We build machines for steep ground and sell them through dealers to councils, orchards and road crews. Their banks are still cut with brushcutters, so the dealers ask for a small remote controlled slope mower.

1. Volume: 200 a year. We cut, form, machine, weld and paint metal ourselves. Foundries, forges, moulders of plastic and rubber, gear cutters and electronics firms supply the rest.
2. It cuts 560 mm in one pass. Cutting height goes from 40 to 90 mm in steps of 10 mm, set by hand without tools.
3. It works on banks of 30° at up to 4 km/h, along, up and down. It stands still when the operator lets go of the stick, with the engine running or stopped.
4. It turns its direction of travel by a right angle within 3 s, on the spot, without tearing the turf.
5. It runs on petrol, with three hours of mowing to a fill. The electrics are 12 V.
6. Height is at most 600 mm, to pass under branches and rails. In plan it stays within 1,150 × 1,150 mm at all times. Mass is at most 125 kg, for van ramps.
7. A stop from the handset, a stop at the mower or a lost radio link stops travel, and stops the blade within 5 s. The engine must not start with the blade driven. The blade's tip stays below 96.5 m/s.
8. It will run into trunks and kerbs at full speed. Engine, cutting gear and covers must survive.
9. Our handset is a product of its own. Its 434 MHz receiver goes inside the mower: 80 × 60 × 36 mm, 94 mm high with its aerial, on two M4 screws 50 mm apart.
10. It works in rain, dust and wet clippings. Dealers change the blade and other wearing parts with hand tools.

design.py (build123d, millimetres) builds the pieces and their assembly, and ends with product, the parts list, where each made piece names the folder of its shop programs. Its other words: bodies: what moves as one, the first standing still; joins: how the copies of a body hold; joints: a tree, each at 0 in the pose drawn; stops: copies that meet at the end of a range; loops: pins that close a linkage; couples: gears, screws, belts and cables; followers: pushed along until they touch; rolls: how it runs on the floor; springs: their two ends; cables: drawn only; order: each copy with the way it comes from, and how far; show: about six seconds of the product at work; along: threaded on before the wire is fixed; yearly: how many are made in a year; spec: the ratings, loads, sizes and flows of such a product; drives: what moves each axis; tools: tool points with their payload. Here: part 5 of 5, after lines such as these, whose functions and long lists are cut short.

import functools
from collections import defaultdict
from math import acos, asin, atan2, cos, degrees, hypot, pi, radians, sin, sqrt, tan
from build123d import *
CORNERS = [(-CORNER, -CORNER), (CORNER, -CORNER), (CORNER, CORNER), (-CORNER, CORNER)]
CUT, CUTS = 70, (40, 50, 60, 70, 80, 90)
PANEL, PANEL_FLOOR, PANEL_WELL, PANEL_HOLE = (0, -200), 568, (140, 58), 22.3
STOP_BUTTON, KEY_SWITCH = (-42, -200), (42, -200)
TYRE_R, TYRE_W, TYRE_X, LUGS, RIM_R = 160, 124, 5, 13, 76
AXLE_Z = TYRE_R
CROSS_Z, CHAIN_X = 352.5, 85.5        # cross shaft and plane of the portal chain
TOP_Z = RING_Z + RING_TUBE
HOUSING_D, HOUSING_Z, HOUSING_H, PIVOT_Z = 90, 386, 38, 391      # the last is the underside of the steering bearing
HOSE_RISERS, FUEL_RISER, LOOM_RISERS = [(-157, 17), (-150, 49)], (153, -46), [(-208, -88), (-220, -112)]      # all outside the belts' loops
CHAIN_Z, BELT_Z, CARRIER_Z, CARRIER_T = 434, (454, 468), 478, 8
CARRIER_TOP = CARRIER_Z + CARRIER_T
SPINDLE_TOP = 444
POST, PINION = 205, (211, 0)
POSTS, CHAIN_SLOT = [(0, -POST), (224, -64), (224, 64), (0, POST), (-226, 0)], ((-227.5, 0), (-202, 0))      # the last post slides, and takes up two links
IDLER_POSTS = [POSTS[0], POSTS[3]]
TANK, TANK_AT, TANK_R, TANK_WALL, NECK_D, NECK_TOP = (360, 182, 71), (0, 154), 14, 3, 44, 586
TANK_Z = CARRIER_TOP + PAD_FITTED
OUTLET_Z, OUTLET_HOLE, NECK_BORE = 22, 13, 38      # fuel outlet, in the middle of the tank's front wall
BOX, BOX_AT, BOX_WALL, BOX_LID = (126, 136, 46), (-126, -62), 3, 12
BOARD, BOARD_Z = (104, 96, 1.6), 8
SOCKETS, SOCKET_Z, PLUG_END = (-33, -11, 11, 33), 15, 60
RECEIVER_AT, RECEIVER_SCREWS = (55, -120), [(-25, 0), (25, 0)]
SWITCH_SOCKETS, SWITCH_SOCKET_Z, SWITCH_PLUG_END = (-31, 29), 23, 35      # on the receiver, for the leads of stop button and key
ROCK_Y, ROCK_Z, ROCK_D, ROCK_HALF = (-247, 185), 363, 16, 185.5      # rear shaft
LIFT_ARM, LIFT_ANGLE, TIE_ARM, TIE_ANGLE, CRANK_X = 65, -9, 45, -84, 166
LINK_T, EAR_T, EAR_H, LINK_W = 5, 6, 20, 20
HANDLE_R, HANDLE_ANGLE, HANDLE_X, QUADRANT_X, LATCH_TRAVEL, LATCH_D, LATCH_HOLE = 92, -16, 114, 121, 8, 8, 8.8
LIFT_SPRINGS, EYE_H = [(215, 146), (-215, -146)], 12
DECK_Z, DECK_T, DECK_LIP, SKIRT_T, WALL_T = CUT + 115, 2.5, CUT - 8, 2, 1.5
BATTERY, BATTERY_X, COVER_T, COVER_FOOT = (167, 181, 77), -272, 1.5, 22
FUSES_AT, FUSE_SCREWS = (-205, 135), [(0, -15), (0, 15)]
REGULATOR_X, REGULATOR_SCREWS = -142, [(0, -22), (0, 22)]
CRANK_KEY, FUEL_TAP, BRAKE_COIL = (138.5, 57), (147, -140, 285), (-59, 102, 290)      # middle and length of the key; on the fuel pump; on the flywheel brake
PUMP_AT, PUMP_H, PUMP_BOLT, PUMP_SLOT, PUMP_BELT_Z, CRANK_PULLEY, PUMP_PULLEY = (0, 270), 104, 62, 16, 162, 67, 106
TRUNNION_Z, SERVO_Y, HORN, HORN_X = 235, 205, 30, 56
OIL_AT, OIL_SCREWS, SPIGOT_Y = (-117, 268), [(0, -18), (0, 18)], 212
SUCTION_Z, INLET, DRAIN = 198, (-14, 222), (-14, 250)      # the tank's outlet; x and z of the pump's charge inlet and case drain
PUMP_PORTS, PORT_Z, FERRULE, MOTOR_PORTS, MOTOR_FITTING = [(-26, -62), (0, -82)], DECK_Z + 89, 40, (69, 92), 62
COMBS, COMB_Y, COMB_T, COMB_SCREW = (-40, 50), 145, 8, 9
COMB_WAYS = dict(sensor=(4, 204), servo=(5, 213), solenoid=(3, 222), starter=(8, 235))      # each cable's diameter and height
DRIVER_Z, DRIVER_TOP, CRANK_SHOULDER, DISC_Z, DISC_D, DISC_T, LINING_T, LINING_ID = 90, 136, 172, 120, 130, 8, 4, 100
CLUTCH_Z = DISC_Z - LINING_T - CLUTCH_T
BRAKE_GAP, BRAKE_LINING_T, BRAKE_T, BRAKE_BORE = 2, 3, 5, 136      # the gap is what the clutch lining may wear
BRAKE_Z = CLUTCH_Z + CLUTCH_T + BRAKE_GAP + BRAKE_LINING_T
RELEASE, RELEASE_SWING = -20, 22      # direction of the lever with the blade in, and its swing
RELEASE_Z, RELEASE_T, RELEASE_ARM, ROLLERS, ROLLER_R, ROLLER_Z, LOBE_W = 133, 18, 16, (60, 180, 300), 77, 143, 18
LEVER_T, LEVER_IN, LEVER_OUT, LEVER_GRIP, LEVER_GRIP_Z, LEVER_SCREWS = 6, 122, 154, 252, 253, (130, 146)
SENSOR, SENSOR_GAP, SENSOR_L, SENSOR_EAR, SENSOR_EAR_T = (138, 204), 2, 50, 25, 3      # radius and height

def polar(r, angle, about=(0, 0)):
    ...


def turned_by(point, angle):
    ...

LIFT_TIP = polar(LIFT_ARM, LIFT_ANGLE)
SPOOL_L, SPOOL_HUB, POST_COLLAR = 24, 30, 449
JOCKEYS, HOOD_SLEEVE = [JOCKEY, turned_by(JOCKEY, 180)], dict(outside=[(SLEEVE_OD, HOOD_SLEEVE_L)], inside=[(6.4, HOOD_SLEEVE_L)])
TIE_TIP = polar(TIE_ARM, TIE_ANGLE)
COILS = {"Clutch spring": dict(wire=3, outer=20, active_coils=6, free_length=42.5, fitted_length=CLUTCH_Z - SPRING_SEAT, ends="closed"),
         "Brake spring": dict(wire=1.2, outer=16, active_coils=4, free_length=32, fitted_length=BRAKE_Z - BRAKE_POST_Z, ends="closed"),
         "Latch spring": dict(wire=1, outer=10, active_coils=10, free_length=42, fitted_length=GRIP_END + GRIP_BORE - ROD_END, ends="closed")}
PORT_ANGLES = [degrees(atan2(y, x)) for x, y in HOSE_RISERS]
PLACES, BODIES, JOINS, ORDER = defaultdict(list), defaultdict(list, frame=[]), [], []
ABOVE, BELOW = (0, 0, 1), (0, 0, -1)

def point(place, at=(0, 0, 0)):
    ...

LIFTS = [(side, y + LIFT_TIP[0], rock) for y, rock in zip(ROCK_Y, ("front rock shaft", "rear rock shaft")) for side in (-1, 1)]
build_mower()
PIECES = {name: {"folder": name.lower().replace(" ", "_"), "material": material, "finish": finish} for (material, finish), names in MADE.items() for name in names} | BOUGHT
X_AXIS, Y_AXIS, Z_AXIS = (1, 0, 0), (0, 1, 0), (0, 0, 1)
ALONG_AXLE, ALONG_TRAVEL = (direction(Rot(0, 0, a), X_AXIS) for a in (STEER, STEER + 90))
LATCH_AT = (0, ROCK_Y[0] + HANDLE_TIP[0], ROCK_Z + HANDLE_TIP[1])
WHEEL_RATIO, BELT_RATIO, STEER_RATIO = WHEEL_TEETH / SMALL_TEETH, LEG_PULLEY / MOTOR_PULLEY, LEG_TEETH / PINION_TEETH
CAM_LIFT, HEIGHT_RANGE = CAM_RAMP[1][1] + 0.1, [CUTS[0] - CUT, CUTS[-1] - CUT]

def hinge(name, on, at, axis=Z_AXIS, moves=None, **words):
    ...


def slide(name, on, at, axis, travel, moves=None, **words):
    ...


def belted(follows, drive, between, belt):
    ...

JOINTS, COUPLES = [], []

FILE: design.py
for n, (cx, cy) in enumerate(CORNERS, 1):
    JOINTS += [hinge(f"steer {n}", "frame", (cx, cy, PIVOT_Z), moves=f"leg {n}"), hinge(f"wheel {n}", f"leg {n}", (cx, cy, AXLE_Z), ALONG_AXLE),
               hinge(f"cross shaft {n}", f"leg {n}", (cx, cy, CROSS_Z), ALONG_AXLE), hinge(f"leg shaft {n}", f"leg {n}", (cx, cy, SPINDLE_TOP))]
    train = [(f"wheel {n}", f"cross shaft {n}", [f"Wheel sprocket-{n}", f"Small sprocket-{n}"], {"belt": f"Portal chain-{n}"}),
             (f"cross shaft {n}", f"leg shaft {n}", [f"Mitre gear-{2 * n - 1}", f"Mitre gear-{2 * n}"], {"ratio": -1}),
             (f"leg shaft {n}", "motor pulley", [f"Leg pulley-{n}", "Motor pulley-2"] if n < 3 else [f"Rear leg pulley-{n - 2}", "Motor pulley-1"], {"belt": f"Wheel belt-{2 if n < 3 else 1}"}),
             (f"steer {n}", "steering pinion", [f"Steering sprocket-{n}", "Steering pinion-1"], {"belt": "Steering chain-1", "crossed": True})]
    COUPLES += [{"follows": a, "drive": b, "between": pair, **how} if n > 1 else {"follows": b, "drive": a, "between": pair[::-1], **how} for a, b, pair, how in train]
JOINTS += [
    hinge("steering pinion", "frame", (*PINION, CHAIN_Z)), hinge("motor pulley", "frame", (0, 0, BELT_Z[0])),
    *[hinge(f"spool {n}", "frame", (*at, CHAIN_Z)) for n, at in enumerate(POSTS, 1)],
    *[hinge(f"idler {n}", "frame", (*at, POST_COLLAR)) for n, at in enumerate(IDLER_POSTS + JOCKEYS, 1)],
    slide("cutting height", "frame", (0, 0, DECK_Z), Z_AXIS, HEIGHT_RANGE, "deck", after={"latch": -LATCH_TRAVEL}, holds_by=["Latch grip-1", "Quadrant-1"]),
    hinge("front rock shaft", "frame", (0, ROCK_Y[0], ROCK_Z), X_AXIS), hinge("rear rock shaft", "frame", (0, ROCK_Y[1], ROCK_Z), X_AXIS),
    slide("latch", "front rock shaft", LATCH_AT, X_AXIS, [-LATCH_TRAVEL, 0]),
    hinge("tie rod", "front rock shaft", (CRANK_X, ROCK_Y[0] + TIE_TIP[0], ROCK_Z + TIE_TIP[1]), X_AXIS),
    *[hinge(f"lift link {n}", rock, (side * (CRANK_X + EAR_T), y, ROCK_Z + LIFT_TIP[1]), X_AXIS) for n, (side, y, rock) in enumerate(LIFTS, 1)],
    *[hinge(f"lift spring {n}", "frame", (*at, TOP_Z - EYE_H), Y_AXIS) for n, at in enumerate(LIFT_SPRINGS, 1)],
    *[slide(f"spring rod {n}", f"lift spring {n}", (*at, DECK_Z + EYE_H), Z_AXIS, HEIGHT_RANGE) for n, at in enumerate(LIFT_SPRINGS, 1)],
    hinge("crankshaft", "deck", (0, 0, DECK_Z), BELOW),
    hinge("blade", "crankshaft", (0, 0, DRIVER_Z), BELOW, holds_by=["Clutch lining-1", "Clutch driver-1"]),
    slide("clutch plate", "blade", (0, 0, CLUTCH_Z), Z_AXIS, [round(BRAKE_GAP - CAM_LIFT, 2), 0]),
    slide("brake ring", "deck", (0, 0, BRAKE_Z), Z_AXIS, [round(-CAM_LIFT, 2), 0]),
    hinge("clutch lever", "deck", (0, 0, RELEASE_Z), range=[0, RELEASE_SWING], holds_by=["Bearing 608 outer ring-1", "Brake cam-1"]),
    *[hinge(f"roller {n}", "clutch lever", (*polar(ROLLER_R, RELEASE + angle), ROLLER_Z), (*polar(1, RELEASE + angle), 0)) for n, angle in enumerate(ROLLERS, 1)],
    hinge("pump shaft", "deck", (*PUMP_AT, DECK_Z), BELOW),
    hinge("pump control", "deck", (HORN_X, SERVO_Y, TRUNNION_Z), X_AXIS, "servo horn", range=[-15, 15]),
    hinge("servo link", "servo horn", (HORN_X + EAR_T, SERVO_Y, TRUNNION_Z + HORN), X_AXIS),
    hinge("pump arm", "deck", (HORN_X, PUMP_AT[1], TRUNNION_Z), X_AXIS),
]
COUPLES += [
    belted("pump shaft", "crankshaft", ["Pump pulley-1", "Crank pulley-1"], "Pump belt-1"),
    *[{**belted(f"spool {n}", "steering pinion", [f"Chain spool-{n}", "Steering pinion-1"], "Steering chain-1"), "crossed": n in (2, 3)} for n in range(1, 6)],
    *[{**belted(f"idler {n}", "motor pulley", [f"Belt idler-{n}", f"Motor pulley-{1 + n % 2}"], f"Wheel belt-{1 + n % 2}"), "crossed": True} for n in (1, 2, 3, 4)],
]


def spring(piece, n, lower, upper):
    place = PLACES[piece][n - 1]
    return {"copy": f"{piece}-{n}", "from": [lower, point(place)], "to": [upper, point(place, (0, 0, COILS[piece]["fitted_length"]))]}


def cable(d, finish, deck=(), slack=None, frame=(), bend=None):
    """Straight runs from corner to corner, with round bends; the wide bend at slack hangs between deck and frame."""
    corners = [("deck", Vector(p)) for p in deck] + ([("slack", Vector(slack))] if slack else []) + [("frame", Vector(p)) for p in frame]
    ways = [(b - a).normalized() for (_, a), (_, b) in zip(corners, corners[1:])]
    back = [0, *((bend or 3.6 * d) * tan(radians(a.get_angle(b)) / 2) for a, b in zip(ways, ways[1:])), 0]
    stops = [(*corners[0], ways[0])]
    for k, (body, at) in enumerate(corners[1:-1], 1):
        reach = min((corners[j][1] - at).length - back[j] for j in (k - 1, k + 1)) - 5 if body == "slack" else back[k]
        first, second = ("deck", "frame") if body == "slack" else (body, body)
        stops += [(first, at - ways[k - 1] * reach, ways[k - 1]), (second, at + ways[k] * reach, ways[k])][:2 if reach > 0.1 else 1]
    stops.append((*corners[-1], ways[-1]))
    return {"d": d, "finish": finish, "through": [[body, [round(v, 2) for v in at], [round(v, 4) for v in way]] for body, at, way in stops]}


RED, SHEATH = "red rubber", "black rubber"
SOCKET_X, LOOM_Z, BOX_FRONT, BOARD_EDGE = [BOX_AT[0] + x for x in SOCKETS], CARRIER_TOP + SOCKET_Z, BOX_AT[1] - BOX[1] / 2, BOX_AT[1] - BOARD[1] / 2 + 2
FUSES_X, POLE_X, POLE_Z, PLUG_Y = FUSES_AT[0] + 24, BATTERY_X + BATTERY[0] / 2 + 8, DECK_Z + 58, BOX_FRONT - PLUG_END
SENSOR_END = turned_by((SENSOR[0], LEVER_T / 2 + SENSOR_GAP + SENSOR_L), RELEASE + RELEASE_SWING)
(STOP_X, KEY_X), LEAD_Y, LEAD_Z = (RECEIVER_AT[0] + x for x in SWITCH_SOCKETS), RECEIVER_AT[1] - 30 - SWITCH_PLUG_END, CARRIER_TOP + SWITCH_SOCKET_Z
OUTLET = (TANK_AT[1] - TANK[1] / 2 - 11, TANK_Z + OUTLET_Z)


def hose(k, x):
    """From an elbow of the pump, along the deck and up through the grille, to a port of the motor: DN 6 compact hose, which bends to 50."""
    (u, v), z, riser = PUMP_PORTS[k], CARRIER_TOP + MOTOR_PORTS[k], HOSE_RISERS[k]
    return cable(12, SHEATH, [(PUMP_AT[0] + u - FERRULE, PUMP_AT[1] + v, PORT_Z), (x, PUMP_AT[1] + v, PORT_Z)], (*riser, PORT_Z),
                 [(*riser, TOP_Z - 35), (*riser, z), (*polar(MOTOR_FITTING, PORT_ANGLES[k]), z)], bend=50)


def oil_loop(d, z, port):
    """From the oil tank to the pump, in a U that lets the pump slide."""
    return cable(d, SHEATH, [(OIL_AT[0], SPIGOT_Y, z), (OIL_AT[0], SPIGOT_Y - 42, z), (port[0], SPIGOT_Y - 42, port[1]), (port[0], SPIGOT_Y, port[1])], bend=40)


def loom(k, y):
    """From the fuse box, over the battery, up through a grommet in the frame, and round the control box to its plug."""
    riser = LOOM_RISERS[k]
    return cable(6.5, SHEATH, [(riser[0], FUSES_AT[1], DECK_Z + 54), (riser[0], FUSES_AT[1], 296)], (*riser, 296),
                 [(*riser, TOP_Z - 22), (*riser, LOOM_Z), (riser[0], y, LOOM_Z), (SOCKET_X[k], y, LOOM_Z), (SOCKET_X[k], PLUG_Y, LOOM_Z)])


def combed(name, finish, before, turn_at, after):
    """Along the deck through both combs, from the fuse box unless it comes from elsewhere."""
    d, z = COMB_WAYS[name]
    return cable(d, finish, [*before, (-110 if before else FUSES_X, COMB_Y, z), (turn_at, COMB_Y, z), *[(*p, z)[:3] for p in after]])


# Rails, all from the 12 V 18 Ah battery through the 40 A fuse; the engine's coil charges it with 5 A at 14.2 V through the regulator and a 10 A fuse:
#   earth       16 mm2 from the minus pole to the engine, and 4 mm2 from there to the fuse box, beside the ignition lead
#   starter     120 A, 16 mm2 from the plus pole to the solenoid, unfused
#   power       steering relay and 20 A fuse, 2 x 2.5 mm2 to J1 of the board: H-bridge, 11 A rated, limited to 17 A by its two shunts, and cut off in a stall or when hot;
#               2 x 2.5 mm2 from J3 to the steering motor
#   auxiliary   5 A fuse: the main relay's coil through the key switch, and after that relay the servo (3 A peak), the clutch sensor and the board's logic
#   logic       1 A fuse on the board: 12 V to the receiver, 5 V to the controller
# The key switch's two cores run with the signal loom and the receiver's lead, past the board.
# J2, by the signal loom to the fuse box and on from there: the logic's supply, servo pulse, the coils of the starter and ignition relays, and the clutch sensor,
#   which gives 12 V only with the blade out, so that a broken lead bars starting.
# J4, to the receiver: 12 V, serial data, and the stop loop through its safety relay and the stop button in series.
# The stop loop enables the H-bridge and feeds the coils of the steering, starter and ignition relays. Opened, it cuts the steering's supply, and the ignition relay drops:
#   that earths the ignition and lets the flywheel brake on, which is meant to stop engine and blade within 3 s (to be tested). Without a pulse or a supply the servo goes limp, and the pump springs to neutral.
CABLES = [
    cable(6, RED, [(POLE_X, 72, POLE_Z), (-150, 72, POLE_Z), (-150, 115, 205), (FUSES_X, 115, 205)]),
    cable(8, SHEATH, [(POLE_X, -72, POLE_Z), (-140, -72, POLE_Z), (-93, -39, 225)]),
    cable(7, SHEATH, [(FUSES_X, 127, 199), (-85, 127, 199), (-62, 98, 199)]),
    cable(4, SHEATH, [(-104, 52, 197), (REGULATOR_X + 9, 52, 197), (REGULATOR_X + 9, 35, 197)]),
    cable(5, RED, [(REGULATOR_X - 8, 35, 193), (REGULATOR_X - 8, 114, 193), (FUSES_X, 114, 193)]),
    cable(4, SHEATH, [(FUSES_X, 135, 195), (BRAKE_COIL[0], 135, 195), (BRAKE_COIL[0], 135, 270), (*BRAKE_COIL[:2], 270), BRAKE_COIL]),
    combed("starter", RED, [(POLE_X - 4, 78, POLE_Z), (POLE_X - 4, 104, POLE_Z + 6)], 90, [(168, 95), (168, 32, 255), (132, 32, 255)]),
    combed("solenoid", RED, [], 80, [(150, 90), (150, 26), (122, 26), (122, 26, 245)]),
    combed("sensor", SHEATH, [], SENSOR_END[0] - 3, [SENSOR_END]),
    combed("servo", SHEATH, [], 107, [(107, SERVO_Y - 17)]),
    loom(0, PLUG_Y - 25), loom(1, PLUG_Y - 39),
    cable(6.5, SHEATH, frame=[(SOCKET_X[2], PLUG_Y, LOOM_Z), (SOCKET_X[2], -240, LOOM_Z), (100, -240, LOOM_Z), (PINION[0] - 36, -215, CARRIER_TOP + 37), (PINION[0] - 36, -172, CARRIER_TOP + 37)]),
    cable(6, SHEATH, frame=[(SOCKET_X[3], PLUG_Y, LOOM_Z), (SOCKET_X[3], PLUG_Y - 24, LOOM_Z), (-45, PLUG_Y - 24, LOOM_Z), (-45, -135, LOOM_Z), (RECEIVER_AT[0] - 40, -135, LOOM_Z)]),
    *[cable(5, SHEATH, frame=[(x, BOX_FRONT + 6, LOOM_Z), (x, BOARD_EDGE, LOOM_Z)]) for x in SOCKET_X],
    # the hood's two leads lie in loops of 400 mm, so that it lifts off and stands aside before they are unplugged
    cable(4, SHEATH, frame=[*[(x, y, LEAD_Z) for x, y in ((KEY_X, LEAD_Y), (KEY_X, -222), (135, -222), (135, -70), (104, -70))], (104, KEY_SWITCH[1], LEAD_Z + 7), (*KEY_SWITCH, LEAD_Z + 7), (*KEY_SWITCH, PANEL_FLOOR - 36)]),
    cable(4, SHEATH, frame=[*[(x, y, LEAD_Z) for x, y in ((STOP_X, LEAD_Y), (STOP_X, -222), (-10, -222), (-10, -55), (STOP_BUTTON[0], -55), STOP_BUTTON)], (*STOP_BUTTON, PANEL_FLOOR - 42)]),
    # oil: both lines of the closed circuit, the charge pump's suction and the case drain; then petrol, from the tap up to the tank's pick-up
    hose(0, -185), hose(1, HOSE_RISERS[1][0]), oil_loop(13, SUCTION_Z, INLET), oil_loop(10, DRAIN[1], DRAIN),
    cable(8, SHEATH, [(FUEL_TAP[0], FUEL_TAP[1] + 22, FUEL_TAP[2])], (*FUEL_RISER, FUEL_TAP[2]), [(*FUEL_RISER, 456), (136, -5, OUTLET[1]), (136, *OUTLET), (22, *OUTLET)]),
]

product = {
    "name": "Radio-controlled slope mower",
    "yearly": 200,
    "pieces": PIECES,
    "bodies": dict(BODIES),
    "joins": JOINS,
    "joints": JOINTS,
    "couples": COUPLES,
    "loops": [{"between": ["tie rod", "rear rock shaft"], "at": [CRANK_X, ROCK_Y[1] + TIE_TIP[0], ROCK_Z + TIE_TIP[1]], "axis": X_AXIS},
              *[{"between": [f"lift link {n}", "deck"], "at": [side * (CRANK_X + EAR_T), y, DECK_Z + EAR_H], "axis": X_AXIS} for n, (side, y, _) in enumerate(LIFTS, 1)],
              *[{"between": [f"spring rod {n}", "deck"], "at": [*at, DECK_Z + EYE_H], "axis": X_AXIS} for n, at in enumerate(LIFT_SPRINGS, 1)],
              {"between": ["servo link", "pump arm"], "at": [HORN_X + EAR_T, PUMP_AT[1], TRUNNION_Z + HORN], "axis": X_AXIS}],
    "followers": [{"joint": "brake ring", "between": ["Brake cam-1", "Bearing 608 outer ring-1"], "toward": 1},
                  {"joint": "clutch plate", "between": ["Clutch plate-1", "Brake lining-1"], "toward": 1}],
    "stops": [{"joint": "cutting height", "at": CUTS[-1] - CUT, "between": ["Guide bar-1", "Guide bush-1"]},
              {"joint": "cutting height", "at": CUTS[0] - CUT, "between": ["Washer 8-1", "Guide bush-1"]},
              {"joint": "latch", "at": 0, "between": ["Latch grip-1", "Latch arm-1"]},
              {"joint": "latch", "at": -LATCH_TRAVEL, "between": ["Latch grip-1", "Handle rod-1"]},
              *[{"joint": "clutch lever", "at": at, "between": ["Clutch lever-1", "Deck top-1"]} for at in (0, RELEASE_SWING)]],
    "springs": [*[spring("Clutch spring", n, "blade", "clutch plate") for n in (1, 2, 3, 4)], *[spring("Brake spring", n, "deck", "brake ring") for n in (1, 2)],
                spring("Latch spring", 1, "front rock shaft", "latch")],
    "rolls": {"along": ALONG_TRAVEL, "wheels": [[f"wheel {n}", f"Tyre-{n}"] for n in (1, 2, 3, 4)], "driven_by": "wheel 1"},
    # Steering and travel are each one motor for four legs: their torques are the sums over the legs, at 90% and 85% efficiency.
    # The steering's worm locks itself. Travel has no brake: the pump, sprung to neutral, blocks the closed oil circuit.
    "drives": [{"joint": "steer 1", "by": ["Steering motor-1", "Steering motor shaft-1"], "rated": round(45 * STEER_RATIO * 0.9), "peak": round(70 * STEER_RATIO * 0.9), "speed": round(14 * 6 / STEER_RATIO), "brake": True},
               {"joint": "wheel 1", "by": ["Hydraulic motor-1", "Hydraulic motor shaft-1"], "rated": round(40 * BELT_RATIO * WHEEL_RATIO * 0.85), "peak": round(56 * BELT_RATIO * WHEEL_RATIO * 0.85),
                "speed": round(degrees(4000 / 3.6 / TYRE_R)), "with": "steer 1"},
               {"joint": "crankshaft", "by": ["Engine-1", "Crankshaft-1"], "rated": 11, "peak": 12.5, "speed": 3000 * 6},
               {"joint": "pump control", "by": ["Servo-1", "Servo horn-1"], "rated": 4, "peak": 8, "speed": 120}],
    "tools": [{"on": "Blade-1", "at": [0, 0, CUT], "payload_kg": 0}],
    "cables": CABLES,
    "order": ORDER,
    "show": [{"move": {"latch": -LATCH_TRAVEL}, "seconds": 0.3},
             {"move": {"cutting height": -20}, "seconds": 0.7},
             {"move": {"latch": 0, "pump control": 12}, "seconds": 0.3},
             {"move": {"wheel 1": 200, "crankshaft": 1080}, "seconds": 1.5, "steady": True},
             {"move": {"steer 1": 360, "crankshaft": 2520, "pump control": -12}, "seconds": 2.2, "steady": True},
             {"move": {"wheel 1": 0, "crankshaft": 3600}, "seconds": 1.5, "steady": True},
             {"move": {"pump control": 0, "clutch lever": RELEASE_SWING}, "seconds": 0.6}],
    "spec": {"size": [None, None, 600], "grams": 125000, "volts": 12},
}
